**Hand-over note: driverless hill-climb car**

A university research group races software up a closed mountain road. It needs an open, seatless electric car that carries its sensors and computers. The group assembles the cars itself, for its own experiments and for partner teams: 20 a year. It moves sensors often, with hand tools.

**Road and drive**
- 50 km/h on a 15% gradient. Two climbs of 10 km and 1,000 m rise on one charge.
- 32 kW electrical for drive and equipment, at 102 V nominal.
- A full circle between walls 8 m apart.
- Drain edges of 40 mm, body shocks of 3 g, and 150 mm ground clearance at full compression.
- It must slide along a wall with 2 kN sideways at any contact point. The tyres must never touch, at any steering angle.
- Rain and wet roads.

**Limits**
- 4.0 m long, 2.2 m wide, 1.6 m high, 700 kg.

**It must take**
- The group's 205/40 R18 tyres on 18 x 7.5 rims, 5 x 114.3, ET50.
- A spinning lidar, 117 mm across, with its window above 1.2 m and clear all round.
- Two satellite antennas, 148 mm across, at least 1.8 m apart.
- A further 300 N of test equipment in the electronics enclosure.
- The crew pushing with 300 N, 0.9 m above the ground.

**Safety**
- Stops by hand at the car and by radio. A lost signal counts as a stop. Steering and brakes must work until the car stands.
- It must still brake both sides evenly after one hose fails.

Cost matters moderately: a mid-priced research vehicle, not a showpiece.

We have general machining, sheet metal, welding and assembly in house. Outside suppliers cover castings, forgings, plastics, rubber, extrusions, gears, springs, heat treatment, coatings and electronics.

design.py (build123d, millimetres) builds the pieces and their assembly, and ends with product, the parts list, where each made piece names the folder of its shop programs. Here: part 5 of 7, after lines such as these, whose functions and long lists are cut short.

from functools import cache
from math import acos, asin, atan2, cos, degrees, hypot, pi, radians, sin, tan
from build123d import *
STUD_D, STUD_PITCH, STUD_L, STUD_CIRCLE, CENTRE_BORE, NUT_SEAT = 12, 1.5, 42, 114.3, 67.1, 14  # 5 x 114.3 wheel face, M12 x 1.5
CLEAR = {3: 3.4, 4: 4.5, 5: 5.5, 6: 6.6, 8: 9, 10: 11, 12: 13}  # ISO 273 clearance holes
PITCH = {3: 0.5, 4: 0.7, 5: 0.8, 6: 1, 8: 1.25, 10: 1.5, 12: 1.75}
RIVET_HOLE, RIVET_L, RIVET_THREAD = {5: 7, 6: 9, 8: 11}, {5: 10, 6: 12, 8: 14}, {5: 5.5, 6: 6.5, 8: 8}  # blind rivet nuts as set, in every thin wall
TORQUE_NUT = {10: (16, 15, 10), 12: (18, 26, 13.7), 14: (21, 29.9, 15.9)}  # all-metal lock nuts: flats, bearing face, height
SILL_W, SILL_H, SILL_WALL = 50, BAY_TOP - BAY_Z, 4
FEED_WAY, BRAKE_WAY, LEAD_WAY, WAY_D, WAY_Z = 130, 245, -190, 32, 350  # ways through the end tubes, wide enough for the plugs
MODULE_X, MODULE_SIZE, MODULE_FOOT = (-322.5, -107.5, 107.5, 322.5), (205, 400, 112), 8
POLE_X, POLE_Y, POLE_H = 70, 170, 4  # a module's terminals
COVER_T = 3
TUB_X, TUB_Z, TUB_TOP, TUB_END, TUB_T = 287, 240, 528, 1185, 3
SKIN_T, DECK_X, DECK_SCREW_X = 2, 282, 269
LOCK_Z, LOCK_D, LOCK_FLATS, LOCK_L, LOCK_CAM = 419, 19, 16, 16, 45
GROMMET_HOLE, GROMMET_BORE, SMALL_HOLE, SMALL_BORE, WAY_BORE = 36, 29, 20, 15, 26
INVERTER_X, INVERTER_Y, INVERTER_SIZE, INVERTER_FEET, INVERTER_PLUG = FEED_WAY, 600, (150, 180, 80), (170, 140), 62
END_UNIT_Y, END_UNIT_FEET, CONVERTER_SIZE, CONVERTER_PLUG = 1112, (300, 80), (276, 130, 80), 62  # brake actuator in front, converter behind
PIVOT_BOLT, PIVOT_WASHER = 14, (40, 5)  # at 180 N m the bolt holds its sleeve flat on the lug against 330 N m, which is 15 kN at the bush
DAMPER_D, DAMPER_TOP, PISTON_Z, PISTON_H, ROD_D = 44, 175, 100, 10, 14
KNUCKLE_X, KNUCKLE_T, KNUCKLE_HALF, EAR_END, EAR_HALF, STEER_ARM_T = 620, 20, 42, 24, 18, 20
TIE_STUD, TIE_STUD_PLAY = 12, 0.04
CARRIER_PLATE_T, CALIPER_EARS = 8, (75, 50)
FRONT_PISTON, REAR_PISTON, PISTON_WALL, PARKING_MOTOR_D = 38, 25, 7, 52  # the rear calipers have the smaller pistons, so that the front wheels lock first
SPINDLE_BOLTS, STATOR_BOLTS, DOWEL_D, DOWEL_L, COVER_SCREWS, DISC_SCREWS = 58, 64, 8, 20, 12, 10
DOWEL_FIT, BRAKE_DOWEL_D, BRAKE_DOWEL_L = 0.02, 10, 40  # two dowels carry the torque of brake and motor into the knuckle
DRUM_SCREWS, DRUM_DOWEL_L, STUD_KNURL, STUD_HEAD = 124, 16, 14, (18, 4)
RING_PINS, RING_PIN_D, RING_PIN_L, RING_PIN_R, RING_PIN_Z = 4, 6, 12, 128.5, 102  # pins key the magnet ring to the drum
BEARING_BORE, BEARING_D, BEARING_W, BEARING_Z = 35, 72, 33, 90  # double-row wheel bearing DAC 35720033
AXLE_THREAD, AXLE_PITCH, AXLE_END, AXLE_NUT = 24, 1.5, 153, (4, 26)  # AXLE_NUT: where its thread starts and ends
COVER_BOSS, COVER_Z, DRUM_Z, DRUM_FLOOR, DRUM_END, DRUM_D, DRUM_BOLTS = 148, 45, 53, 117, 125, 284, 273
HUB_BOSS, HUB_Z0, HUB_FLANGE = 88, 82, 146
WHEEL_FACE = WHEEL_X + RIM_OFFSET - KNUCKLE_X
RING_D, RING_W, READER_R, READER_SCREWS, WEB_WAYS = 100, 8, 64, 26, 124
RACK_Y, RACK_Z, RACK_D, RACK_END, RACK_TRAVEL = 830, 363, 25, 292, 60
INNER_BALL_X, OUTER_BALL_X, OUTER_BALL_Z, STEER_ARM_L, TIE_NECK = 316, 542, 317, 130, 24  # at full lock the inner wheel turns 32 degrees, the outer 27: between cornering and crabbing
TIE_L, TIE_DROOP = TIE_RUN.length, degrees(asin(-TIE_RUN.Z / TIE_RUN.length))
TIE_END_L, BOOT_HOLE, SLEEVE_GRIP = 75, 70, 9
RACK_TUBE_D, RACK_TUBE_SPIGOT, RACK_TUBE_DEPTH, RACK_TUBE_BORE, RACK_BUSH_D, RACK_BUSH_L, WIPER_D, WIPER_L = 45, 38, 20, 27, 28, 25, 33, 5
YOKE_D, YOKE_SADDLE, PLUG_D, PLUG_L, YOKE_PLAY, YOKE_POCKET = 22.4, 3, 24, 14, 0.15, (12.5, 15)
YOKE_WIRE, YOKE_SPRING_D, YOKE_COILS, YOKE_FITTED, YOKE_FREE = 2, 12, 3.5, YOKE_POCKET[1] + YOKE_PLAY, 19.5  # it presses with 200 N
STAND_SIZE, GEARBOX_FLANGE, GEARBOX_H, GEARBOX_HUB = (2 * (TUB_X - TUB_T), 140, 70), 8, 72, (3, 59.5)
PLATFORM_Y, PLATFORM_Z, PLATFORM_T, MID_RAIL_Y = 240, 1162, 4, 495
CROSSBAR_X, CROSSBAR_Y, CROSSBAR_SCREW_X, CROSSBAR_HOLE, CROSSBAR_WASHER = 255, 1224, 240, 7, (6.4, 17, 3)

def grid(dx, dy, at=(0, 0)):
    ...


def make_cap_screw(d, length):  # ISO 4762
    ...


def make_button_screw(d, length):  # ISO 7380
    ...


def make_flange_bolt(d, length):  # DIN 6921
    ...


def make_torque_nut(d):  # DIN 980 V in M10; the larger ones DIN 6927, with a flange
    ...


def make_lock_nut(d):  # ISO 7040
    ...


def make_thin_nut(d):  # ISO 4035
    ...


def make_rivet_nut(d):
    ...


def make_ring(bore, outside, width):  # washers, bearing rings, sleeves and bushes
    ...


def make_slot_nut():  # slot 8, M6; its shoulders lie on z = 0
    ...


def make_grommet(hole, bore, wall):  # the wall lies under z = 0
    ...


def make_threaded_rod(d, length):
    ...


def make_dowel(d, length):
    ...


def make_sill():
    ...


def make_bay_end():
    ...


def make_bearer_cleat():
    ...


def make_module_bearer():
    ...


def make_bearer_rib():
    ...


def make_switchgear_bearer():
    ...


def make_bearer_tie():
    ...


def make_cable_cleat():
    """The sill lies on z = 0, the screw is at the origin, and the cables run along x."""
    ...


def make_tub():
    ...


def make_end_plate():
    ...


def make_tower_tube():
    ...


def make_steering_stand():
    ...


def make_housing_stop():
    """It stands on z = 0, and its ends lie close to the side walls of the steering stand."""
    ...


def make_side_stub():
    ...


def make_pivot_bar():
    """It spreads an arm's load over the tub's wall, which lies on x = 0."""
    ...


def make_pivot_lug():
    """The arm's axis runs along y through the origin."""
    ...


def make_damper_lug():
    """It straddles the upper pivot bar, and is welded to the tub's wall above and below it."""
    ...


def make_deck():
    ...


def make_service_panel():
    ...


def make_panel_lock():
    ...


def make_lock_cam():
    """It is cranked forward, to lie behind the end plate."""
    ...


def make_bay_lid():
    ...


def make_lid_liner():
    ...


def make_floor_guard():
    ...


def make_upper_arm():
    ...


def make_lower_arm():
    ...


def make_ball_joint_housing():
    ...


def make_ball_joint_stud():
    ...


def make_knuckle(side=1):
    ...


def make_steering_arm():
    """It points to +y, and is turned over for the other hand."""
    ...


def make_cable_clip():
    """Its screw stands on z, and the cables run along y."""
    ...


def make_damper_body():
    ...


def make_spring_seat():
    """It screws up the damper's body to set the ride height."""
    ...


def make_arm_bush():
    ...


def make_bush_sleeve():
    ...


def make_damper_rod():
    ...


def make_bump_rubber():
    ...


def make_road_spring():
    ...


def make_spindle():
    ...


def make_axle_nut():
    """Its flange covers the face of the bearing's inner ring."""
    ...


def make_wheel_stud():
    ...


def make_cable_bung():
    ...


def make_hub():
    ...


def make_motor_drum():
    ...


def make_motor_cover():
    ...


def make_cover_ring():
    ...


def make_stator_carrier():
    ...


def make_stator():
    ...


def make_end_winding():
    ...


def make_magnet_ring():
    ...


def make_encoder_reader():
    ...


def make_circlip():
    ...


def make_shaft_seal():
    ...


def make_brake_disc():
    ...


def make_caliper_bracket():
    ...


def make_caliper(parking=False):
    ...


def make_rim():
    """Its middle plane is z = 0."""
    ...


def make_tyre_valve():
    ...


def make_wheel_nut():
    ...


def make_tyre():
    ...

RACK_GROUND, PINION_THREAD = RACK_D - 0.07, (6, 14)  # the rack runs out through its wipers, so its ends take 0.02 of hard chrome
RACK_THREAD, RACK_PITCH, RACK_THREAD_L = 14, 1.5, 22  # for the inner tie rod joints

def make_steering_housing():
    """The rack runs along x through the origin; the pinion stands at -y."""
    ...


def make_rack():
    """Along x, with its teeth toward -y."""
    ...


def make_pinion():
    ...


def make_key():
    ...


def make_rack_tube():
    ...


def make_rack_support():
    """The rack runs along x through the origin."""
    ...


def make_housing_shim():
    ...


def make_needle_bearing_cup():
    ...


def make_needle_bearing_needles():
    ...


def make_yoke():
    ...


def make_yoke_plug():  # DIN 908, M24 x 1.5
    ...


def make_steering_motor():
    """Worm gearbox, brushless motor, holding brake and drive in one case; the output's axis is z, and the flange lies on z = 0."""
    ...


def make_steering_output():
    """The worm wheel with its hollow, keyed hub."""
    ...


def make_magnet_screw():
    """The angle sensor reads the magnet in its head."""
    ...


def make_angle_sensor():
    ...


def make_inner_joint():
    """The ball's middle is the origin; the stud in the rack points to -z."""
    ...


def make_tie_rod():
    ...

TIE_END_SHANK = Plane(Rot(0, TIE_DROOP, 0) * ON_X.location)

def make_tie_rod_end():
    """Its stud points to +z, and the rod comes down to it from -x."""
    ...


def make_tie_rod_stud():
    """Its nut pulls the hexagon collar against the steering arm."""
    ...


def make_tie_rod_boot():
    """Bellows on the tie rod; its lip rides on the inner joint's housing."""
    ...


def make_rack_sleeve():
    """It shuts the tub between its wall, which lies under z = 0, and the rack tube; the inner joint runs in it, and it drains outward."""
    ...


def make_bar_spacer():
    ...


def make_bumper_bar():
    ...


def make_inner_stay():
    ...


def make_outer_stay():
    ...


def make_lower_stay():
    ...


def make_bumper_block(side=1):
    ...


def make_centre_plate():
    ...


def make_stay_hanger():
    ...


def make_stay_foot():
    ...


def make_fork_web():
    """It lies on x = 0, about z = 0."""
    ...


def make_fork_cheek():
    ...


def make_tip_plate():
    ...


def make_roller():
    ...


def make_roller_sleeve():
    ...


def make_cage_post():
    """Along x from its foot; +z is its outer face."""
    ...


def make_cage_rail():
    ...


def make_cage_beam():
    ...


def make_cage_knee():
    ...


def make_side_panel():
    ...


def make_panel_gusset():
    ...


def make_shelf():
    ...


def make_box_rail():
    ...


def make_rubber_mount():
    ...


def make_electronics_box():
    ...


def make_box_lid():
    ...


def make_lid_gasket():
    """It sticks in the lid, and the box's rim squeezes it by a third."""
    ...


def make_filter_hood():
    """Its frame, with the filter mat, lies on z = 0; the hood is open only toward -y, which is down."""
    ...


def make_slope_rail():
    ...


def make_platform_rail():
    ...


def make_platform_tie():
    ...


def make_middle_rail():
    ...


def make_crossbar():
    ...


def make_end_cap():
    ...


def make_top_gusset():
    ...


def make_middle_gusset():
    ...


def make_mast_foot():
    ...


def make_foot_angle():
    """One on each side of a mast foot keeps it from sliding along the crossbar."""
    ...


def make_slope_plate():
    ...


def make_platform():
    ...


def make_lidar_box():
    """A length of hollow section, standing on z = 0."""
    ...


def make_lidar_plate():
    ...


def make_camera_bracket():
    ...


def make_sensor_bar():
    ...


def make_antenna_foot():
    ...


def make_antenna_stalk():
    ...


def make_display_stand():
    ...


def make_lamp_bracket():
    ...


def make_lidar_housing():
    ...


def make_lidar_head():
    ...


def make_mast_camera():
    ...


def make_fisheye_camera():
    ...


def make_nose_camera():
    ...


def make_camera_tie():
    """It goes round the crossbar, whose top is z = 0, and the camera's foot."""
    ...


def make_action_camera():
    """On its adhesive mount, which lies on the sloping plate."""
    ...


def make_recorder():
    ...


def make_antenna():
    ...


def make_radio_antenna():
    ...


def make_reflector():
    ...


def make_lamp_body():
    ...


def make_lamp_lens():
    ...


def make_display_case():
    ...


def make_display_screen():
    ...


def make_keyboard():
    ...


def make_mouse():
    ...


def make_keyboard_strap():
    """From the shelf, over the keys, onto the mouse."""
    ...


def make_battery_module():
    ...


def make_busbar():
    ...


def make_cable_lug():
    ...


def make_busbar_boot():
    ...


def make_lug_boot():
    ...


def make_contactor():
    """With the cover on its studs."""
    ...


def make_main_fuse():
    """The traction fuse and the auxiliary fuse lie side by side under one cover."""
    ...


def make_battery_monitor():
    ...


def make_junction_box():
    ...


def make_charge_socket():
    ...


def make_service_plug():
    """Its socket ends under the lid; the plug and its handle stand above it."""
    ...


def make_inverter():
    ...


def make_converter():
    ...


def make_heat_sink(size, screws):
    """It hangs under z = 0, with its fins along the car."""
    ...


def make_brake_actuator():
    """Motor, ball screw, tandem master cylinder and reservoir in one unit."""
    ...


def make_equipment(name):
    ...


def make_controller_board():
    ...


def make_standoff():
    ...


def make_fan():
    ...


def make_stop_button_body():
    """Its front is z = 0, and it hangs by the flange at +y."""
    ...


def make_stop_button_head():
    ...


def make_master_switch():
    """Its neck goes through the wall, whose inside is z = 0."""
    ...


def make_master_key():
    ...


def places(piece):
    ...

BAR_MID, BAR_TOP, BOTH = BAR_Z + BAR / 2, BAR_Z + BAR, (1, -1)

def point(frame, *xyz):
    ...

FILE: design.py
def cable(d, finish, *corners, r=0):
    """Straight runs from corner to corner, bent at each with radius r, or 4 diameters. A corner is a point on the frame, or (body, point)."""
    owners, points = zip(*[(c[0], Vector(*c[1])) if isinstance(c[0], str) else ("frame", Vector(*c)) for c in corners])
    runs = [b - a for a, b in zip(points, points[1:])]
    cuts = [0, *[max(r, 4 * d) * tan(radians(a.get_angle(b) / 2)) for a, b in zip(runs, runs[1:])], 0]
    room = [min(1, (run.length - 1) / max(a + b, 1)) for run, a, b in zip(runs, cuts, cuts[1:])]
    cuts = [0, *[cut * min(a, b) for cut, a, b in zip(cuts[1:], room, room[1:])], 0]
    ends = [(owners[k + end], points[k + end] + run.normalized() * cuts[k + end] * (1 - 2 * end), run.normalized()) for k, run in enumerate(runs) for end in (0, 1)]
    return {"d": d, "finish": finish, "through": [[body, [round(v, 2) for v in p], [round(v, 4) for v in heading]] for body, p, heading in ends]}


def made(name, material, finish):
    return {"folder": name, "material": material, "finish": finish}


def thread(d, start, end, pitch=None, male=False):
    return {"male": male, "d": d, "pitch": pitch or PITCH[d], "from": list(start), "to": list(end)}


def bought(name, material, finish, grams, *threads, **more):
    return {"bought": name, "material": material, "finish": finish, "grams": grams, **({"threads": list(threads)} if threads else {}), **more}


def standard(name, finish="zinc steel"):
    return {"bought": name, "finish": finish}


STEEL, MILD, SHEET, BILLET, EXTRUSION, ALLOY = "structural steel S355", "mild steel S235", "aluminium 5052-H32", "aluminium 6061-T6", "aluminium 6063-T6", "alloy steel 42CrMo4"
GEAR_STEEL = "case-hardening steel 16MnCr5"
BLACK, ANODISED, BARE, DARK = "#1b1c1f paint", "#1b1c1f anodised", "aluminium", "blackened steel"


if __name__ == "__main__":
    assembly = Compound(children=[
        *[at * make_sill() for at in places("Sill")],  # Sill
        *[at * make_bay_end() for at in places("Bay end")],  # Bay end
        *[at * make_bearer_cleat() for at in places("Bearer cleat")],  # Bearer cleat
        *[at * make_module_bearer() for at in places("Module bearer")],  # Module bearer
        *[at * make_bearer_rib() for at in places("Bearer rib")],  # Bearer rib
        *[at * make_switchgear_bearer() for at in places("Switchgear bearer")],  # Switchgear bearer
        *[at * make_bearer_tie() for at in places("Bearer tie")],  # Bearer tie
        *[at * make_tub() for at in places("Tub")],  # Tub
        *[at * make_end_plate() for at in places("End plate")],  # End plate
        *[at * make_tower_tube() for at in places("Tower tube")],  # Tower tube
        *[at * make_steering_stand() for at in places("Steering stand")],  # Steering stand
        *[at * make_housing_stop() for at in places("Housing stop")],  # Housing stop
        *[at * make_side_stub() for at in places("Side stub")],  # Side stub
        *[at * make_pivot_bar() for at in places("Pivot bar")],  # Pivot bar
        *[at * make_pivot_lug() for at in places("Pivot lug")],  # Pivot lug
        *[at * make_damper_lug() for at in places("Damper lug")],  # Damper lug
        *[at * make_deck() for at in places("Deck")],  # Deck
        *[at * make_service_panel() for at in places("Service panel")],  # Service panel
        *[at * make_bay_lid() for at in places("Bay lid")],  # Bay lid
        *[at * make_floor_guard() for at in places("Floor guard")],  # Floor guard
        *[at * make_lid_liner() for at in places("Lid liner")],  # Lid liner
        *[at * make_button_screw(5, 12) for at in places("Deck screw")],  # Deck screw
        *[at * make_button_screw(5, 12) for at in places("Rear deck screw")],  # Rear deck screw
        *[at * make_button_screw(5, 12) for at in places("Panel screw")],  # Panel screw
        *[at * make_panel_lock() for at in places("Panel lock")],  # Panel lock
        *[at * make_ring(LOCK_D, 25, 3) for at in places("Lock nut")],  # Lock nut
        *[at * make_lock_cam() for at in places("Lock cam")],  # Lock cam
        *[at * make_button_screw(5, 10) for at in places("Lock screw")],  # Lock screw
        *[at * make_button_screw(6, 16) for at in places("Lid screw")],  # Lid screw
        *[at * make_button_screw(6, 16) for at in places("Guard screw")],  # Guard screw
        *[at * make_button_screw(6, 16) for at in places("Guard end screw")],  # Guard end screw
        *[at * make_button_screw(8, 20) for at in places("Bearer screw")],  # Bearer screw
        *[at * make_cable_cleat() for at in places("Cable cleat")],  # Cable cleat
        *[at * make_button_screw(5, 30) for at in places("Cleat screw")],  # Cleat screw
        *[at * make_grommet(GROMMET_HOLE, GROMMET_BORE, TUB_T) for at in places("Tub grommet")],  # Tub grommet
        *[at * make_grommet(GROMMET_HOLE, GROMMET_BORE, COVER_T) for at in places("Box grommet")],  # Box grommet
        *[at * make_grommet(GROMMET_HOLE, GROMMET_BORE, SKIN_T) for at in places("Deck grommet")],  # Deck grommet
        *[at * make_grommet(SMALL_HOLE, SMALL_BORE, TUB_T) for at in places("Hose grommet")],  # Hose grommet
        *[at * make_grommet(SMALL_HOLE, SMALL_BORE, COVER_T) for at in places("Stop grommet")],  # Stop grommet
        *[at * make_grommet(WAY_D, WAY_BORE, SILL_W) for at in places("Bay grommet")],  # Bay grommet
        *[at * make_grommet(SMALL_HOLE, SMALL_BORE, PLATFORM_T) for at in places("Mast grommet")],  # Mast grommet
        *[at * make_lower_arm() for at in places("Lower arm")],  # Lower arm
        *[at * make_arm_bush() for at in places("Lower bush")],  # Lower bush
        *[at * make_bush_sleeve() for at in places("Lower bush sleeve")],  # Lower bush sleeve
        *[at * make_ball_joint_housing() for at in places("Lower ball joint")],  # Lower ball joint
        *[at * make_ball_joint_stud() for at in places("Lower ball stud")],  # Lower ball stud
        *[at * make_cap_screw(8, 30) for at in places("Lower ball joint screw")],  # Lower ball joint screw
        *[at * make_cap_screw(10, 55) for at in places("Lower pinch bolt")],  # Lower pinch bolt
        *[at * make_torque_nut(10) for at in places("Lower ball nut")],  # Lower ball nut
        *[at * make_upper_arm() for at in places("Upper arm")],  # Upper arm
        *[at * make_arm_bush() for at in places("Upper bush")],  # Upper bush
        *[at * make_bush_sleeve() for at in places("Upper bush sleeve")],  # Upper bush sleeve
        *[at * make_ball_joint_housing() for at in places("Upper ball joint")],  # Upper ball joint
        *[at * make_ball_joint_stud() for at in places("Upper ball stud")],  # Upper ball stud
        *[at * make_cap_screw(8, 30) for at in places("Upper ball joint screw")],  # Upper ball joint screw
        *[at * make_cap_screw(10, 55) for at in places("Upper pinch bolt")],  # Upper pinch bolt
        *[at * make_torque_nut(10) for at in places("Upper ball nut")],  # Upper ball nut
        *[at * make_flange_bolt(PIVOT_BOLT, 90) for at in places("Pivot bolt")],  # Pivot bolt
        *[at * make_ring(PIVOT_BOLT + 0.5, *PIVOT_WASHER) for at in places("Pivot washer")],  # Pivot washer
        *[at * make_torque_nut(PIVOT_BOLT) for at in places("Pivot nut")],  # Pivot nut
        *[at * make_damper_body() for at in places("Damper body")],  # Damper body
        *[at * make_damper_rod() for at in places("Damper rod")],  # Damper rod
        *[at * make_bump_rubber() for at in places("Bump rubber")],  # Bump rubber
        *[at * make_spring_seat() for at in places("Spring seat")],  # Spring seat
        *[at * make_road_spring() for at in places("Road spring")],  # Road spring
        *[at * make_flange_bolt(12, 55) for at in places("Damper head bolt")],  # Damper head bolt
        *[at * make_lock_nut(12) for at in places("Damper head nut")],  # Damper head nut
        *[at * make_cap_screw(12, 75) for at in places("Damper foot bolt")],  # Damper foot bolt
        *[at * make_lock_nut(12) for at in places("Damper foot nut")],  # Damper foot nut
        *[at * make_knuckle() for at in places("Knuckle")],  # Knuckle
        *[at * make_knuckle(-1) for at in places("Right knuckle")],  # Right knuckle
        *[at * make_steering_arm() for at in places("Steering arm")],  # Steering arm
        *[at * make_cap_screw(10, 65) for at in places("Steering arm screw")],  # Steering arm screw
        *[at * make_cable_clip() for at in places("Cable clip")],  # Cable clip
        *[at * make_cap_screw(6, 12) for at in places("Clip screw")],  # Clip screw
        *[at * make_spindle() for at in places("Spindle")],  # Spindle
        *[at * make_hub() for at in places("Hub")],  # Hub
        *[at * make_stator_carrier() for at in places("Stator carrier")],  # Stator carrier
        *[at * make_motor_drum() for at in places("Motor drum")],  # Motor drum
        *[at * make_motor_cover() for at in places("Motor cover")],  # Motor cover
        *[at * make_brake_disc() for at in places("Brake disc")],  # Brake disc
        *[at * make_caliper_bracket() for at in places("Caliper bracket")],  # Caliper bracket
        *[at * make_stator() for at in places("Stator")],  # Stator
        *[at * make_end_winding() for at in places("End winding")],  # End winding
        *[at * make_magnet_ring() for at in places("Magnet ring")],  # Magnet ring
        *[at * make_encoder_reader() for at in places("Encoder reader")],  # Encoder reader
        *[at * make_ring(HUB_BOSS, RING_D, RING_W) for at in places("Encoder ring")],  # Encoder ring
        *[at * make_ring(BEARING_BORE, 48, BEARING_W) for at in places("Wheel bearing inner")],  # Wheel bearing inner
        *[at * make_ring(48.1, BEARING_D, BEARING_W) for at in places("Wheel bearing outer")],  # Wheel bearing outer
        *[at * make_circlip() for at in places("Bearing circlip")],  # Bearing circlip
        *[at * make_axle_nut() for at in places("Axle nut")],  # Axle nut
        *[at * make_dowel(DOWEL_D, DOWEL_L) for at in places("Stator dowel")],  # Stator dowel
        *[at * make_dowel(BRAKE_DOWEL_D, BRAKE_DOWEL_L) for at in places("Brake dowel")],  # Brake dowel
        *[at * make_dowel(DOWEL_D, DRUM_DOWEL_L) for at in places("Drum dowel")],  # Drum dowel
        *[at * make_dowel(RING_PIN_D, RING_PIN_L) for at in places("Ring pin")],  # Ring pin
        *[at * make_cover_ring() for at in places("Cover ring")],  # Cover ring
        *[at * make_cable_bung() for at in places("Cable bung")],  # Cable bung
        *[at * make_shaft_seal() for at in places("Motor seal")],  # Motor seal
        *[at * make_cap_screw(10, 45) for at in places("Spindle screw")],  # Spindle screw
        *[at * make_button_screw(8, 20) for at in places("Stator screw")],  # Stator screw
        *[at * make_cap_screw(3, 20) for at in places("Reader screw")],  # Reader screw
        *[at * make_cap_screw(5, 20) for at in places("Cover screw")],  # Cover screw
        *[at * make_flange_bolt(8, 16) for at in places("Drum screw")],  # Drum screw
        *[at * make_button_screw(8, 22) for at in places("Disc screw")],  # Disc screw
        *[at * make_cap_screw(8, 16) for at in places("Caliper screw")],  # Caliper screw
        *[at * make_wheel_stud() for at in places("Wheel stud")],  # Wheel stud
        *[at * make_wheel_nut() for at in places("Wheel nut")],  # Wheel nut
        *[at * make_rim() for at in places("Rim")],  # Rim
        *[at * make_tyre() for at in places("Tyre")],  # Tyre
        *[at * make_tyre_valve() for at in places("Tyre valve")],  # Tyre valve
        *[at * make_caliper() for at in places("Front caliper")],  # Front caliper
        *[at * make_caliper(parking=True) for at in places("Rear caliper")],  # Rear caliper
        *[at * make_steering_housing() for at in places("Steering housing")],  # Steering housing
        *[at * make_rack() for at in places("Rack")],  # Rack
        *[at * make_pinion() for at in places("Pinion")],  # Pinion
        *[at * make_rack_tube() for at in places("Rack tube")],  # Rack tube
        *[at * make_rack_support() for at in places("Rack support")],  # Rack support
        *[at * make_cap_screw(8, 90) for at in places("Support screw")],  # Support screw
        *[at * make_housing_shim() for at in places("Housing shim")],  # Housing shim
        *[at * make_yoke() for at in places("Yoke")],  # Yoke
        *[at * make_ring(RACK_D + 0.02, RACK_BUSH_D + 0.08, RACK_BUSH_L) for at in places("Rack bush")],  # Rack bush
        *[at * make_ring(RACK_GROUND, WIPER_D + 0.1, WIPER_L) for at in places("Rack wiper")],  # Rack wiper
        *[at * make_ring(CLEAR[6], 26, 3) for at in places("Pinion washer")],  # Pinion washer
        *[at * make_magnet_screw() for at in places("Pinion screw")],  # Pinion screw
        *[at * make_ring(YOKE_SPRING_D - 2 * YOKE_WIRE, YOKE_SPRING_D, YOKE_FITTED) for at in places("Yoke spring")],  # Yoke spring
        *[at * make_yoke_plug() for at in places("Yoke plug")],  # Yoke plug
        *[at * make_cap_screw(8, 110) for at in places("Housing screw")],  # Housing screw
        *[at * make_key() for at in places("Pinion key")],  # Pinion key
        *[at * make_needle_bearing_needles() for at in places("Pinion foot bearing inner")],  # Pinion foot bearing inner
        *[at * make_needle_bearing_cup() for at in places("Pinion foot bearing outer")],  # Pinion foot bearing outer
        *[at * make_ring(25, 33.6, 15) for at in places("Pinion head bearing inner")],  # Pinion head bearing inner
        *[at * make_ring(34.2, 52, 15) for at in places("Pinion head bearing outer")],  # Pinion head bearing outer
        *[at * make_steering_motor() for at in places("Steering motor")],  # Steering motor
        *[at * make_steering_output() for at in places("Steering motor output")],  # Steering motor output
        *[at * make_angle_sensor() for at in places("Angle sensor")],  # Angle sensor
        *[at * make_cap_screw(4, 10) for at in places("Angle sensor screw")],  # Angle sensor screw
        *[at * make_inner_joint() for at in places("Inner joint")],  # Inner joint
        *[at * make_tie_rod() for at in places("Tie rod")],  # Tie rod
        *[at * make_thin_nut(RACK_THREAD) for at in places("Tie rod jam nut")],  # Tie rod jam nut
        *[at * make_tie_rod_end() for at in places("Tie rod end")],  # Tie rod end
        *[at * make_tie_rod_stud() for at in places("Tie rod stud")],  # Tie rod stud
        *[at * make_torque_nut(TIE_STUD) for at in places("Tie rod nut")],  # Tie rod nut
        *[at * make_tie_rod_boot() for at in places("Tie rod boot")],  # Tie rod boot
        *[at * make_rack_sleeve() for at in places("Rack sleeve")],  # Rack sleeve
        *[at * make_bumper_bar() for at in places("Bumper bar")],  # Bumper bar
        *[at * make_inner_stay() for at in places("Inner stay")],  # Inner stay
        *[at * make_outer_stay() for at in places("Outer stay")],  # Outer stay
        *[at * make_lower_stay() for at in places("Lower stay")],  # Lower stay
        *[at * make_bumper_block() for at in places("Left bumper block")],  # Left bumper block

        *[at * make_bumper_block(-1) for at in places("Right bumper block")],  # Right bumper block
        *[at * make_centre_plate() for at in places("Centre plate")],  # Centre plate
        *[at * make_stay_hanger() for at in places("Stay hanger")],  # Stay hanger
        *[at * make_stay_foot() for at in places("Stay foot")],  # Stay foot
        *[at * make_fork_web() for at in places("Fork web")],  # Fork web
        *[at * make_fork_cheek() for at in places("Fork cheek")],  # Fork cheek
        *[at * make_tip_plate() for at in places("Tip plate")],  # Tip plate
        *[at * make_bar_spacer() for at in places("Bar spacer")],  # Bar spacer
        *[at * make_bar_spacer() for at in places("Lower stay spacer")],  # Lower stay spacer
        *[at * make_cap_screw(8, 45) for at in places("Bar screw")],  # Bar screw
        *[at * make_lock_nut(8) for at in places("Bar nut")],  # Bar nut
        *[at * make_cap_screw(8, 45) for at in places("Lower stay screw")],  # Lower stay screw
        *[at * make_lock_nut(8) for at in places("Lower stay nut")],  # Lower stay nut
        *[at * make_cap_screw(8, 45) for at in places("Stay root screw")],  # Stay root screw
        *[at * make_button_screw(8, 20) for at in places("Stay foot screw")],  # Stay foot screw
        *[at * make_lock_nut(8) for at in places("Stay foot nut")],  # Stay foot nut
        *[at * make_cap_screw(10, 110) for at in places("Block bolt")],  # Block bolt
        *[at * make_lock_nut(10) for at in places("Block nut")],  # Block nut
        *[at * make_roller() for at in places("Roller")],  # Roller
        *[at * make_roller_sleeve() for at in places("Roller sleeve")],  # Roller sleeve
        *[at * make_cap_screw(10, 90) for at in places("Roller bolt")],  # Roller bolt
        *[at * make_lock_nut(10) for at in places("Roller nut")],  # Roller nut
        *[at * make_battery_module() for at in places("Battery module")],  # Battery module
        *[at * make_cap_screw(8, 16) for at in places("Module screw")],  # Module screw
        *[at * make_busbar() for at in places("Busbar")],  # Busbar
        *[at * make_cable_lug() for at in places("Cable lug")],  # Cable lug
        *[at * make_cap_screw(8, 16) for at in places("Pole screw")],  # Pole screw
        *[at * make_busbar_boot() for at in places("Busbar boot")],  # Busbar boot
        *[at * make_lug_boot() for at in places("Lug boot")],  # Lug boot
        *[at * make_contactor() for at in places("Contactor")],  # Contactor
        *[at * make_main_fuse() for at in places("Main fuse")],  # Main fuse
        *[at * make_battery_monitor() for at in places("Battery monitor")],  # Battery monitor
        *[at * make_junction_box() for at in places("Junction box")],  # Junction box
        *[at * make_cap_screw(5, 12) for at in places("Switchgear screw")],  # Switchgear screw
        *[at * make_service_plug() for at in places("Service plug")],  # Service plug
        *[at * make_charge_socket() for at in places("Charge socket")],  # Charge socket
        *[at * make_button_screw(5, 14) for at in places("Flange screw")],  # Flange screw
        *[at * make_inverter() for at in places("Inverter")],  # Inverter
        *[at * make_converter() for at in places("Converter")],  # Converter
        *[at * make_brake_actuator() for at in places("Brake actuator")],  # Brake actuator
        *[at * make_button_screw(6, 16) for at in places("Unit screw")],  # Unit screw
        *[at * make_lock_nut(6) for at in places("Unit nut")],  # Unit nut
        *[at * make_heat_sink(INVERTER_SIZE, INVERTER_FEET) for at in places("Inverter heat sink")],  # Inverter heat sink
        *[at * make_button_screw(6, 20) for at in places("Inverter screw")],  # Inverter screw
        *[at * make_lock_nut(6) for at in places("Inverter nut")],  # Inverter nut
        *[at * make_heat_sink(CONVERTER_SIZE, END_UNIT_FEET) for at in places("Converter heat sink")],  # Converter heat sink
        *[at * make_button_screw(6, 20) for at in places("Converter screw")],  # Converter screw
        *[at * make_lock_nut(6) for at in places("Converter nut")],  # Converter nut
        *[at * make_box_rail() for at in places("Box rail")],  # Box rail
        *[at * make_electronics_box() for at in places("Electronics box")],  # Electronics box
        *[at * make_box_lid() for at in places("Box lid")],  # Box lid
        *[at * make_lid_gasket() for at in places("Lid gasket")],  # Lid gasket
        *[at * make_cap_screw(8, 20) for at in places("Box rail screw")],  # Box rail screw
        *[at * make_rubber_mount() for at in places("Rubber mount")],  # Rubber mount
        *[at * make_lock_nut(8) for at in places("Mount nut")],  # Mount nut
        *[at * make_button_screw(5, 12) for at in places("Box lid screw")],  # Box lid screw
        *[at * make_equipment("computer") for at in places("Computer")],  # Computer
        *[at * make_equipment("switch") for at in places("Ethernet switch")],  # Ethernet switch
        *[at * make_equipment("navigator") for at in places("Navigation unit")],  # Navigation unit
        *[at * make_equipment("fuses") for at in places("Fuse box")],  # Fuse box
        *[at * make_equipment("receiver") for at in places("Radio stop receiver")],  # Radio stop receiver
        *[at * make_equipment("backup") for at in places("Backup battery")],  # Backup battery
        *[at * make_equipment("parking") for at in places("Parking brake driver")],  # Parking brake driver
        *[at * make_cap_screw(5, 14) for at in places("Equipment screw")],  # Equipment screw
        *[at * make_controller_board() for at in places("Controller board")],  # Controller board
        *[at * make_standoff() for at in places("Board standoff")],  # Board standoff
        *[at * make_cap_screw(3, 6) for at in places("Board screw")],  # Board screw
        *[at * make_fan() for at in places("Fan")],  # Fan
        *[at * make_cap_screw(4, 35) for at in places("Fan screw")],  # Fan screw
        *[at * make_filter_hood() for at in places("Filter hood")],  # Filter hood
        *[at * make_cap_screw(4, 10) for at in places("Hood screw")],  # Hood screw
        *[at * make_master_switch() for at in places("Master switch")],  # Master switch
        *[at * make_master_key() for at in places("Master key")],  # Master key
        *[at * make_ring(22, 29, 6) for at in places("Master switch nut")],  # Master switch nut
        *[at * make_stop_button_body() for at in places("Stop button")],  # Stop button
        *[at * make_stop_button_head() for at in places("Stop button head")],  # Stop button head
        *[at * make_button_screw(5, 14) for at in places("Stop button screw")],  # Stop button screw
        *[at * make_cage_post() for at in places("Cage post")],  # Cage post
        *[at * make_cage_rail() for at in places("Cage rail")],  # Cage rail
        *[at * make_cage_beam() for at in places("Cage beam")],  # Cage beam
        *[at * make_cage_knee() for at in places("Cage knee")],  # Cage knee
        *[at * make_side_panel() for at in places("Side panel")],  # Side panel
        *[at * make_panel_gusset() for at in places("Panel gusset")],  # Panel gusset
        *[at * make_shelf() for at in places("Shelf")],  # Shelf
        *[at * make_cap_screw(8, 16) for at in places("Post screw")],  # Post screw
        *[at * make_button_screw(5, 14) for at in places("Gusset screw")],  # Gusset screw
        *[at * make_button_screw(5, 14) for at in places("Shelf screw")],  # Shelf screw
        *[at * make_keyboard() for at in places("Keyboard")],  # Keyboard
        *[at * make_mouse() for at in places("Mouse")],  # Mouse
        *[at * make_keyboard_strap() for at in places("Keyboard strap")],  # Keyboard strap
        *[at * make_radio_antenna() for at in places("Radio antenna")],  # Radio antenna
        *[at * make_slope_rail() for at in places("Slope rail")],  # Slope rail
        *[at * make_platform_rail() for at in places("Platform rail")],  # Platform rail
        *[at * make_platform_tie() for at in places("Platform tie")],  # Platform tie
        *[at * make_middle_rail() for at in places("Middle rail")],  # Middle rail
        *[at * make_crossbar() for at in places("Crossbar")],  # Crossbar
        *[at * make_lidar_box() for at in places("Lidar box")],  # Lidar box
        *[at * make_top_gusset() for at in places("Top gusset")],  # Top gusset
        *[at * make_middle_gusset() for at in places("Middle gusset")],  # Middle gusset
        *[at * make_mast_foot() for at in places("Mast foot")],  # Mast foot
        *[at * make_foot_angle() for at in places("Foot angle")],  # Foot angle
        *[at * make_slope_plate() for at in places("Slope plate")],  # Slope plate
        *[at * make_platform() for at in places("Platform")],  # Platform
        *[at * make_lidar_plate() for at in places("Lidar plate")],  # Lidar plate
        *[at * make_camera_bracket() for at in places("Camera bracket")],  # Camera bracket
        *[at * make_sensor_bar() for at in places("Sensor bar")],  # Sensor bar
        *[at * make_display_stand() for at in places("Display stand")],  # Display stand
        *[at * make_lamp_bracket() for at in places("Lamp bracket")],  # Lamp bracket
        *[at * make_antenna_foot() for at in places("Antenna foot")],  # Antenna foot
        *[at * make_antenna_stalk() for at in places("Antenna stalk")],  # Antenna stalk
        *[at * make_cap_screw(6, 55) for at in places("Crossbar screw")],  # Crossbar screw
        *[at * make_ring(*CROSSBAR_WASHER) for at in places("Crossbar washer")],  # Crossbar washer
        *[at * make_end_cap() for at in places("Crossbar cap")],  # Crossbar cap
        *[at * make_end_cap() for at in places("Platform cap")],  # Platform cap
        *[at * make_button_screw(6, 14) for at in places("Gusset to platform screw")],  # Gusset to platform screw
        *[at * make_slot_nut() for at in places("Gusset to platform slot nut")],  # Gusset to platform slot nut
        *[at * make_button_screw(6, 14) for at in places("Gusset to middle rail screw")],  # Gusset to middle rail screw
        *[at * make_slot_nut() for at in places("Gusset to middle rail slot nut")],  # Gusset to middle rail slot nut
        *[at * make_button_screw(6, 14) for at in places("Gusset to slope screw")],  # Gusset to slope screw
        *[at * make_slot_nut() for at in places("Gusset to slope slot nut")],  # Gusset to slope slot nut
        *[at * make_button_screw(6, 14) for at in places("Foot to slope screw")],  # Foot to slope screw
        *[at * make_slot_nut() for at in places("Foot to slope slot nut")],  # Foot to slope slot nut
        *[at * make_button_screw(6, 14) for at in places("Foot to crossbar screw")],  # Foot to crossbar screw
        *[at * make_slot_nut() for at in places("Foot to crossbar slot nut")],  # Foot to crossbar slot nut
        *[at * make_button_screw(6, 14) for at in places("Foot angle screw")],  # Foot angle screw
        *[at * make_slot_nut() for at in places("Foot angle slot nut")],  # Foot angle slot nut
        *[at * make_button_screw(6, 14) for at in places("Sensor bar screw")],  # Sensor bar screw
        *[at * make_slot_nut() for at in places("Sensor bar slot nut")],  # Sensor bar slot nut
        *[at * make_button_screw(6, 12) for at in places("Slope plate screw")],  # Slope plate screw
        *[at * make_slot_nut() for at in places("Slope plate slot nut")],  # Slope plate slot nut
        *[at * make_button_screw(6, 14) for at in places("Nose camera screw")],  # Nose camera screw
        *[at * make_slot_nut() for at in places("Nose camera slot nut")],  # Nose camera slot nut
        *[at * make_button_screw(6, 14) for at in places("Platform screw")],  # Platform screw
        *[at * make_slot_nut() for at in places("Platform slot nut")],  # Platform slot nut
        *[at * make_button_screw(6, 14) for at in places("Platform tie screw")],  # Platform tie screw
        *[at * make_slot_nut() for at in places("Platform tie slot nut")],  # Platform tie slot nut
        *[at * make_button_screw(6, 18) for at in places("Display stand screw")],  # Display stand screw
        *[at * make_slot_nut() for at in places("Display stand slot nut")],  # Display stand slot nut
        *[at * make_button_screw(6, 12) for at in places("Middle rail screw")],  # Middle rail screw
        *[at * make_slot_nut() for at in places("Middle rail slot nut")],  # Middle rail slot nut
        *[at * make_lidar_housing() for at in places("Lidar")],  # Lidar
        *[at * make_lidar_head() for at in places("Lidar head")],  # Lidar head
        *[at * make_threaded_rod(6, 175) for at in places("Lidar box rod")],  # Lidar box rod
        *[at * make_lock_nut(6) for at in places("Lidar box top nut")],  # Lidar box top nut
        *[at * make_lock_nut(6) for at in places("Lidar box foot nut")],  # Lidar box foot nut
        *[at * make_cap_screw(5, 12) for at in places("Lidar screw")],  # Lidar screw
        *[at * make_button_screw(5, 14) for at in places("Camera bracket screw")],  # Camera bracket screw
        *[at * make_cap_screw(4, 10) for at in places("Camera screw")],  # Camera screw
        *[at * make_mast_camera() for at in places("Mast camera")],  # Mast camera
        *[at * make_fisheye_camera() for at in places("Fisheye camera")],  # Fisheye camera
        *[at * make_thin_nut(16) for at in places("Fisheye nut")],  # Fisheye nut
        *[at * make_nose_camera() for at in places("Nose camera")],  # Nose camera
        *[at * make_camera_tie() for at in places("Camera tie")],  # Camera tie
        *[at * make_action_camera() for at in places("Action camera")],  # Action camera
        *[at * make_recorder() for at in places("Recorder")],  # Recorder
        *[at * make_reflector() for at in places("Reflector")],  # Reflector
        *[at * make_antenna() for at in places("Antenna")],  # Antenna
        *[at * make_cap_screw(8, 30) for at in places("Stalk screw")],  # Stalk screw
        *[at * make_lamp_body() for at in places("Lamp")],  # Lamp
        *[at * make_lamp_lens() for at in places("Lamp lens")],  # Lamp lens
        *[at * make_button_screw(5, 16) for at in places("Lamp bracket screw")],  # Lamp bracket screw
        *[at * make_cap_screw(6, 12) for at in places("Lamp screw")],  # Lamp screw
        *[at * make_display_case() for at in places("Display")],  # Display
        *[at * make_display_screen() for at in places("Display screen")],  # Display screen
        *[at * make_cap_screw(4, 10) for at in places("Display screw")],  # Display screw
        *[at * make_button_screw(5, 14) for at in places("Stand foot screw")],  # Stand foot screw
        *[at * make_lock_nut(5) for at in places("Stand foot nut")],  # Stand foot nut
        *[at * make_rivet_nut(5) for at in places("Deck rivet nut")],  # Deck rivet nut
        *[at * make_rivet_nut(5) for at in places("Rear deck rivet nut")],  # Rear deck rivet nut
        *[at * make_rivet_nut(5) for at in places("Lamp bracket rivet nut")],  # Lamp bracket rivet nut
        *[at * make_rivet_nut(5) for at in places("Panel rivet nut")],  # Panel rivet nut
        *[at * make_rivet_nut(5) for at in places("Flange rivet nut")],  # Flange rivet nut
        *[at * make_rivet_nut(5) for at in places("Equipment rivet nut")],  # Equipment rivet nut
        *[at * make_rivet_nut(5) for at in places("Box lid rivet nut")],  # Box lid rivet nut
        *[at * make_rivet_nut(5) for at in places("Camera bracket rivet nut")],  # Camera bracket rivet nut
        *[at * make_rivet_nut(5) for at in places("Gusset rivet nut")],  # Gusset rivet nut
        *[at * make_rivet_nut(5) for at in places("Shelf rivet nut")],  # Shelf rivet nut
        *[at * make_rivet_nut(5) for at in places("Cleat rivet nut")],  # Cleat rivet nut
        *[at * make_rivet_nut(5) for at in places("Stop button rivet nut")],  # Stop button rivet nut
        *[at * make_rivet_nut(6) for at in places("Lid rivet nut")],  # Lid rivet nut
        *[at * make_rivet_nut(6) for at in places("Guard rivet nut")],  # Guard rivet nut
        *[at * make_rivet_nut(6) for at in places("Guard end rivet nut")],  # Guard end rivet nut
        *[at * make_rivet_nut(8) for at in places("Post rivet nut")],  # Post rivet nut
        *[at * make_rivet_nut(8) for at in places("Box rail rivet nut")],  # Box rail rivet nut
        *[at * make_rivet_nut(8) for at in places("Housing rivet nut")],  # Housing rivet nut
        *[at * make_rivet_nut(8) for at in places("Support rivet nut")],  # Support rivet nut
        *[at * make_rivet_nut(8) for at in places("Mount rivet nut")],  # Mount rivet nut
    ])

    slot_nut = bought("sliding slot nut M6 for slot 8", "mild steel", "zinc steel", 14, thread(6, (0, 0, 1.2), (0, 0, -6.4)))
    rivet_nut = {d: bought(f"knurled blind rivet nut M{d}, sunk head", "steel", "zinc steel", grams, thread(d, (0, 0, RIVET_THREAD[d] - RIVET_L[d]), (0, 0, -RIVET_L[d]))) for d, grams in ((5, 1.6), (6, 3.4), (8, 5.3))}
    torque_nut = {d: bought(f"all-metal lock nut {name}, class 10", "steel", "zinc steel", grams, thread(d, (0, 0, 0), (0, 0, TORQUE_NUT[d][2]), PITCH.get(d, 1.5)))
                  for d, name, grams in ((10, "DIN 980 V M10", 11), (12, "DIN 6927 M12", 22), (14, "DIN 6927 M14 x 1.5", 34))}
    end_cap = bought("end cap for a profile 40 x 40", "pa6", "black plastic", 6)
    pieces = {
        # frame
        "Sill": made("sill", STEEL, BLACK),
        "Bay end": made("bay_end", STEEL, BLACK),
        "Bearer cleat": made("bearer_cleat", STEEL, BLACK),
        "Module bearer": made("module_bearer", STEEL, BLACK),
        "Bearer rib": made("bearer_rib", STEEL, BLACK),
        "Switchgear bearer": made("switchgear_bearer", STEEL, BLACK),
        "Bearer tie": made("bearer_tie", STEEL, BLACK),
        "Tub": made("tub", STEEL, BLACK),
        "End plate": made("end_plate", STEEL, BLACK),
        "Tower tube": made("tower_tube", STEEL, BLACK),
        "Steering stand": made("steering_stand", STEEL, BLACK),
        "Housing stop": made("housing_stop", STEEL, BLACK),
        "Side stub": made("side_stub", STEEL, BLACK),
        "Pivot bar": made("pivot_bar", STEEL, BLACK),
        "Pivot lug": made("pivot_lug", STEEL, BLACK),
        "Damper lug": made("damper_lug", STEEL, BLACK),
        "Deck": made("deck", SHEET, BLACK),
        "Service panel": made("service_panel", SHEET, BLACK),
        "Bay lid": made("bay_lid", SHEET, BLACK),
        "Floor guard": made("floor_guard", SHEET, BLACK),
        "Lid liner": made("lid_liner", "PC V0", "black plastic"),
        "Deck screw": standard("ISO7380 M5x12", DARK),
        "Rear deck screw": standard("ISO7380 M5x12", DARK),
        "Panel screw": standard("ISO7380 M5x12"),
        "Panel lock": bought("cam lock 19 x 16, with two keys", "zinc die casting", DARK, 32, thread(LOCK_D, (0, 0, 0), (0, 0, -LOCK_L), 1, male=True), thread(5, (0, 0, -LOCK_L), (0, 0, 9 - LOCK_L))),
        "Lock nut": bought("fixing ring M19 x 1", "steel", "zinc steel", 5, thread(LOCK_D, (0, 0, 0), (0, 0, 3), 1)),
        "Lock cam": bought("cranked cam 45, offset 10, for a cam lock", "steel", "zinc steel", 14),
        "Lock screw": standard("ISO7380 M5x10"),
        "Lid screw": standard("ISO7380 M6x16", DARK),
        "Guard screw": standard("ISO7380 M6x16"),
        "Guard end screw": standard("ISO7380 M6x16"),
        "Bearer screw": standard("ISO7380 M8x20"),
        "Cable cleat": bought("push-in cable cleat for 14, 8 and 6.5", "pa6", "black plastic", 13),
        "Cleat screw": standard("ISO7380 M5x30"),
        "Tub grommet": bought("push-in grommet, hole 36, bore 29, wall 3", "rubber EPDM", "black rubber", 6, flexible=True),
        "Box grommet": bought("push-in grommet, hole 36, bore 29, wall 3", "rubber EPDM", "black rubber", 6, flexible=True),
        "Deck grommet": bought("split grommet, hole 36, bore 29, wall 2", "rubber EPDM", "black rubber", 5, flexible=True),
        "Hose grommet": bought("push-in grommet, hole 20, bore 15, wall 3", "rubber EPDM", "black rubber", 2, flexible=True),
        "Stop grommet": bought("push-in grommet, hole 20, bore 15, wall 3", "rubber EPDM", "black rubber", 2, flexible=True),
        "Bay grommet": bought("split sleeve grommet, hole 32, bore 26, wall 50", "rubber EPDM", "black rubber", 19, flexible=True),
        "Mast grommet": bought("push-in grommet, hole 20, bore 15, wall 4", "rubber EPDM", "black rubber", 2, flexible=True),
        # suspension
        "Lower arm": made("lower_arm", "aluminium A356-T6", BLACK),
        "Lower bush": bought("wishbone bush 14 x 36 x 44, polyurethane in a steel shell, with inner sleeve 26", "steel and polyurethane", "black plastic", 65),
        "Lower bush sleeve": bought("wishbone bush 14 x 36 x 44, polyurethane in a steel shell, with inner sleeve 26", "steel", "zinc steel", 128),
        "Lower ball joint": bought("bolt-on suspension ball joint, ball 30, parallel stud 18 with a groove for an M10 pinch bolt, 30 kN", "steel", DARK, 260),
        "Lower ball stud": bought("bolt-on suspension ball joint, ball 30, parallel stud 18 with a groove for an M10 pinch bolt, 30 kN", "hardened steel", "steel", 185),
        "Lower ball joint screw": standard("ISO4762 M8x30"),
        "Lower pinch bolt": standard("ISO4762 M10x55"),
        "Lower ball nut": torque_nut[10],
        "Upper arm": made("upper_arm", "aluminium A356-T6", BLACK),
        "Upper bush": bought("wishbone bush 14 x 36 x 44, polyurethane in a steel shell, with inner sleeve 26", "steel and polyurethane", "black plastic", 65),
        "Upper bush sleeve": bought("wishbone bush 14 x 36 x 44, polyurethane in a steel shell, with inner sleeve 26", "steel", "zinc steel", 128),
        "Upper ball joint": bought("bolt-on suspension ball joint, ball 30, parallel stud 18 with a groove for an M10 pinch bolt, 30 kN", "steel", DARK, 260),
        "Upper ball stud": bought("bolt-on suspension ball joint, ball 30, parallel stud 18 with a groove for an M10 pinch bolt, 30 kN", "hardened steel", "steel", 185),
        "Upper ball joint screw": standard("ISO4762 M8x30", "brass"),
        "Upper pinch bolt": standard("ISO4762 M10x55"),
        "Upper ball nut": torque_nut[10],
        "Pivot bolt": bought("hex flange bolt M14 x 1.5 x 90, class 10.9, zinc plated, DIN 6921", "steel, class 10.9", "brass", 138, thread(PIVOT_BOLT, (0, 0, -56), (0, 0, -90), 1.5, male=True)),
        "Pivot washer": bought("hardened washer DIN 6340, 14.5 x 40 x 5", "hardened steel", "brass", 43),
        "Pivot nut": torque_nut[PIVOT_BOLT],
        "Damper body": bought("coil-over damper with bump rubber, 270 between eyes, stroke 51, eyes 12", "steel", BLACK, 1100, thread(DAMPER_D, (0, 0, 42), (0, 0, 130), 2, male=True)),
        "Damper rod": bought("coil-over damper with bump rubber, 270 between eyes, stroke 51, eyes 12", "steel", "chrome", 520),
        "Bump rubber": bought("coil-over damper with bump rubber, 270 between eyes, stroke 51, eyes 12", "polyurethane rubber", "black rubber", 60),
        "Spring seat": bought("coil-over spring seat M44 x 2 with lock screw", "aluminium", BARE, 110, thread(DAMPER_D, (0, 0, -14), (0, 0, 6), 2)),
        "Road spring": made("road_spring", "spring steel", "#c8452c paint"),
        "Damper head bolt": bought("hex flange bolt M12 x 55, class 10.9, zinc plated, DIN 6921", "steel, class 10.9", "brass", 71, thread(12, (0, 0, -25), (0, 0, -55), male=True)),
        "Damper head nut": standard("ISO7040 M12"),
        "Damper foot bolt": standard("ISO4762 M12x75"),
        "Damper foot nut": standard("ISO7040 M12"),
        "Knuckle": made("knuckle", "aluminium 7075-T6", ANODISED),
        "Right knuckle": made("right_knuckle", "aluminium 7075-T6", ANODISED),
        "Steering arm": made("steering_arm", STEEL, "zinc steel"),
        "Steering arm screw": standard("ISO4762 M10x65"),
        "Cable clip": bought("rubber-lined P-clip DIN 3016, 20 x 15", "mild steel S235", "black rubber", 14),
        "Clip screw": standard("ISO4762 M6x12"),
        # hub motors, brakes and wheels
        "Spindle": made("spindle", ALLOY, DARK),
        "Hub": made("hub", ALLOY, DARK),
        "Stator carrier": made("stator_carrier", BILLET, BARE),
        "Motor drum": made("motor_drum", BILLET, ANODISED),
        "Motor cover": made("motor_cover", BILLET, ANODISED),
        "Brake disc": made("brake_disc", "stainless steel 420", "steel"),
        "Caliper bracket": made("caliper_bracket", STEEL, "zinc steel"),
        "Stator": bought("frameless outer-rotor torque motor 262 x 42, 96 V, 120 N m, 300 N m peak, keyed rotor, Hall sensors and thermistor", "laminated silicon steel and copper", "steel", 6600),
        "End winding": bought("frameless outer-rotor torque motor 262 x 42, 96 V, 120 N m, 300 N m peak, keyed rotor, Hall sensors and thermistor", "copper, potted", "copper", 560),
        "Magnet ring": bought("frameless outer-rotor torque motor 262 x 42, 96 V, 120 N m, 300 N m peak, keyed rotor, Hall sensors and thermistor", "steel ring with neodymium magnets", "nickel", 1980),
        "Encoder reader": bought("magnetic encoder ring and reader 100, bore 88, 5 V", "zinc die casting", "zinc", 35),
        "Encoder ring": bought("magnetic encoder ring and reader 100, bore 88, 5 V", "steel", DARK, 110),
        "Wheel bearing inner": bought("sealed double-row wheel bearing DAC 35720033, 35 x 72 x 33", "bearing steel", "steel", 210),
        "Wheel bearing outer": bought("sealed double-row wheel bearing DAC 35720033, 35 x 72 x 33", "bearing steel", "steel", 370),
        "Bearing circlip": bought("bore circlip DIN 472 72 x 2.5, groove 75 x 2.65", "spring steel", "blackened spring steel", 20, flexible=True),
        "Axle nut": bought("flanged all-metal hub nut M24 x 1.5, flange 47, class 10", "steel", "zinc steel", 140, thread(AXLE_THREAD, *[(0, 0, z) for z in AXLE_NUT], AXLE_PITCH)),
        "Stator dowel": standard("ISO2338 8x20", "steel"),
        "Brake dowel": bought("hardened dowel pin 10 m6 x 40, steel, ISO 8734", "hardened steel", "steel", 24),
        "Drum dowel": standard("ISO2338 8x16", "steel"),
        "Ring pin": standard("ISO2338 6x12", "steel"),
        "Cover ring": standard("ORING 258x2", "black rubber"),
        "Cable bung": bought("two-hole sealing insert 26.5 x 15, for cables of 16 and 4", "rubber EPDM", "black rubber", 6),
        "Motor seal": bought("rotary shaft seal 80 x 100 x 10, type A, FKM for 200 C", "rubber FKM", "black rubber", 62),
        "Spindle screw": standard("ISO4762 M10x45"),
        "Stator screw": standard("ISO7380 M8x20"),
        "Reader screw": standard("ISO4762 M3x20"),
        "Cover screw": standard("ISO4762 M5x20"),
        "Drum screw": bought("hex flange bolt M8 x 16, class 8.8, zinc plated, DIN 6921", "steel, class 8.8", "zinc steel", 16, thread(8, (0, 0, 0), (0, 0, -16), male=True)),
        "Disc screw": standard("ISO7380 M8x22"),
        "Caliper screw": standard("ISO4762 M8x16"),
        "Wheel stud": bought("press-in wheel stud M12 x 1.5 x 42, knurled, class 10.9", "steel", DARK, 48, thread(STUD_D, (0, 0, DRUM_END - WHEEL_FACE), (0, 0, -STUD_L), STUD_PITCH, male=True)),
        "Wheel nut": bought("closed wheel nut M12 x 1.5, 60 degree seat", "steel", DARK, 42, thread(12, (0, 0, -6), (0, 0, 21), 1.5)),
        "Rim": bought("alloy wheel 18 x 7.5J ET50, 5 x 114.3, five split spokes", "aluminium", "#101114 paint", 9000),
        "Tyre": bought("tubeless car tyre 205/40 R18", "rubber", "black rubber", 8600),
        "Tyre valve": bought("snap-in tyre valve TR413 with cap", "rubber EPDM", "black rubber", 9),
        "Front caliper": bought(f"floating brake caliper on a steel carrier, with pads, piston {FRONT_PISTON}, port M10 x 1", "aluminium", BLACK, 1500, *[thread(8, (s * CALIPER_EARS[1], CALIPER_EARS[0], CARRIER_PLATE_T), (s * CALIPER_EARS[1], CALIPER_EARS[0], 2 * CARRIER_PLATE_T)) for s in BOTH]),
        "Rear caliper": bought(f"floating brake caliper on a steel carrier, with pads and 12 V parking motor, piston {REAR_PISTON}, port M10 x 1", "aluminium", BLACK, 1900, *[thread(8, (s * CALIPER_EARS[1], CALIPER_EARS[0], CARRIER_PLATE_T), (s * CALIPER_EARS[1], CALIPER_EARS[0], 2 * CARRIER_PLATE_T)) for s in BOTH]),
        # steering
        "Steering housing": made("steering_housing", BILLET, BARE),
        "Rack": made("rack", ALLOY, "steel"),
        "Pinion": made("pinion", GEAR_STEEL, "steel"),
        "Rack tube": made("rack_tube", BILLET, BARE),
        "Rack support": made("rack_support", BILLET, BARE),
        "Support screw": standard("ISO4762 M8x90"),
        "Housing shim": bought("laminated steel shim 110 x 15 x 1.5, peeled to fit", "steel", "steel", 13),
        "Yoke": made("yoke", "acetal (POM)", "white plastic"),
        "Rack bush": bought("wrapped plain bush 25 x 28 x 25, PTFE-lined", "steel, bronze and PTFE", "steel", 23),
        "Rack wiper": bought("rod wiper 25 x 33 x 5 in a steel case", "rubber NBR", "black rubber", 5),
        "Pinion washer": bought("shaft end washer 6.6 x 26 x 3", "steel", "zinc steel", 12),
        "Pinion screw": bought("magnet screw M6 x 14 for the angle sensor, with a diametral magnet in its head", "stainless steel and neodymium", "steel", 11, thread(6, (0, 0, 0), (0, 0, -14), male=True)),
        "Yoke spring": made("yoke_spring", "spring steel", "steel"),
        "Yoke plug": bought("screw plug DIN 908 M24 x 1.5", "steel", "zinc steel", 58, thread(PLUG_D, (0, 0, 0), (0, 0, -PLUG_L), 1.5, male=True)),
        "Housing screw": standard("ISO4762 M8x110"),
        "Pinion key": bought("parallel key DIN 6885 A 6 x 6 x 40", "steel C45", "steel", 11),
        "Pinion foot bearing inner": bought("drawn cup needle bearing HK1516, 15 x 21 x 16", "bearing steel needles in a steel cage", "steel", 6.75),
        "Pinion foot bearing outer": bought("drawn cup needle bearing HK1516, 15 x 21 x 16", "case-hardened sheet steel", "steel", 8.25),
        "Pinion head bearing inner": standard("BEARING 6205", "steel"),
        "Pinion head bearing outer": standard("BEARING 6205", "steel"),
        "Steering motor": bought("brushless servo worm gear motor 96 V 750 W, 50:1, 80 N m, hollow shaft 20, with spring-applied brake, encoder and drive, isolated CAN, IP67", "aluminium", BLACK, 4300, *[thread(4, (x, 0, GEARBOX_H), (x, 0, GEARBOX_H - 8)) for x, _ in grid(56, 0)]),
        "Steering motor output": bought("brushless servo worm gear motor 96 V 750 W, 50:1, 80 N m, hollow shaft 20, with spring-applied brake, encoder and drive, isolated CAN, IP67", "bronze and steel", "bronze", 850),
        "Angle sensor": bought("contactless multi-turn absolute angle sensor, two channels, 5 V", "pa6", "black plastic", 35),
        "Angle sensor screw": standard("ISO4762 M4x10"),
        "Inner joint": bought("inner tie rod with axial ball joint, M14 x 1.5", "steel", "steel", 190, thread(RACK_THREAD, (0, 0, RACK_END - INNER_BALL_X), (0, 0, RACK_END - INNER_BALL_X - 18), 1.5, male=True)),
        "Tie rod": bought("inner tie rod with axial ball joint, M14 x 1.5", "steel", DARK, 260, thread(RACK_THREAD, (0, 0, TIE_L - TIE_END_L - 20), (0, 0, TIE_L - TIE_END_L + 28), 1.5, male=True)),
        "Tie rod jam nut": standard("ISO4035 M14x1.5"),
        "Tie rod end": bought("tie rod end M14 x 1.5, ball 24, parallel stud M12 with a hexagon collar", "steel", DARK, 245, thread(RACK_THREAD, *[point(TIE_END_SHANK.location, 0, 0, z - TIE_END_L) for z in (0, 36)], 1.5)),
        "Tie rod stud": bought("tie rod end M14 x 1.5, ball 24, parallel stud M12 with a hexagon collar", "hardened steel", "steel", 95, thread(TIE_STUD, (0, 0, TIE_NECK + STEER_ARM_T - 3), (0, 0, TIE_NECK + STEER_ARM_T + 17), male=True)),
        "Tie rod nut": torque_nut[TIE_STUD],
        "Tie rod boot": bought("tie rod bellows 34 to 14", "rubber CR", "black rubber", 16),
        "Rack sleeve": bought("conical sleeve grommet for a hole of 70, with a clip for a tube of 44", "rubber EPDM", "black rubber", 45),
        # bumpers
        "Bumper bar": made("bumper_bar", BILLET, BARE),
        "Inner stay": made("inner_stay", BILLET, BARE),
        "Outer stay": made("outer_stay", BILLET, BARE),
        "Lower stay": made("lower_stay", BILLET, BARE),
        "Left bumper block": made("left_bumper_block", BILLET, BARE),
        "Right bumper block": made("right_bumper_block", BILLET, BARE),
        "Centre plate": made("centre_plate", STEEL, "zinc steel"),
        "Stay hanger": made("stay_hanger", MILD, "zinc steel"),
        "Stay foot": made("stay_foot", MILD, "zinc steel"),
        "Fork web": made("fork_web", STEEL, "zinc steel"),
        "Fork cheek": made("fork_cheek", STEEL, "zinc steel"),
        "Tip plate": made("tip_plate", STEEL, "zinc steel"),
        "Bar spacer": bought("spacer 12 x 8.4 x 27", "steel", "zinc steel", 12),
        "Lower stay spacer": bought("spacer 12 x 8.4 x 27", "steel", "zinc steel", 12),
        "Bar screw": standard("ISO4762 M8x45", DARK),
        "Bar nut": standard("ISO7040 M8"),
        "Lower stay screw": standard("ISO4762 M8x45", DARK),
        "Lower stay nut": standard("ISO7040 M8"),
        "Stay root screw": standard("ISO4762 M8x45", DARK),
        "Stay foot screw": standard("ISO7380 M8x20"),
        "Stay foot nut": standard("ISO7040 M8"),
        "Block bolt": standard("ISO4762 M10x110", DARK),
        "Block nut": standard("ISO7040 M10"),
        "Roller": bought("castor wheel 150 x 40, polyurethane tread, two ball bearings, axle sleeve for M10, 300 kg", "polyurethane on nylon", "#b4b7c0 plastic", 640),
        "Roller sleeve": bought("castor wheel 150 x 40, polyurethane tread, two ball bearings, axle sleeve for M10, 300 kg", "steel", "zinc steel", 120),
        "Roller bolt": standard("ISO4762 M10x90", DARK),
        "Roller nut": standard("ISO7040 M10"),
        # battery and power
        "Battery module": bought("lithium-ion module 7S 25.6 V 103 Ah, 320 A, 820 A for 10 s, with cell taps and thermistors", "cells in an aluminium case", "#5f7f9c plastic", 17000, *[thread(8, (s * POLE_X, POLE_Y, MODULE_SIZE[2] + POLE_H), (s * POLE_X, POLE_Y, MODULE_SIZE[2] - 10)) for s in BOTH]),
        "Module screw": standard("ISO4762 M8x16"),
        "Busbar": made("busbar", "copper", "tin"),
        "Cable lug": bought("tinned cable lug 70 mm2, M8", "copper", "tin", 40),
        "Pole screw": standard("ISO4762 M8x16"),
        "Busbar boot": bought("insulating boot for a busbar 105 x 30", "silicone rubber", "orange rubber", 50),
        "Lug boot": bought("insulating boot for a lug of 70 mm2", "silicone rubber", "orange rubber", 25),
        "Contactor": bought("sealed DC contactor 600 A 200 V, 1000 A for 60 s, coil 12 V 0.3 A, with terminal cover", "pa6", "black plastic", 560),
        "Main fuse": bought("fuses 500 A and 63 A, 150 V DC, in a covered two-way holder", "ceramic and pa6", "white plastic", 520),
        "Battery monitor": bought("battery management unit 28S with insulation monitor, current input, three relay outputs, charger wake-up, isolated CAN, IP67", "aluminium", BARE, 420),
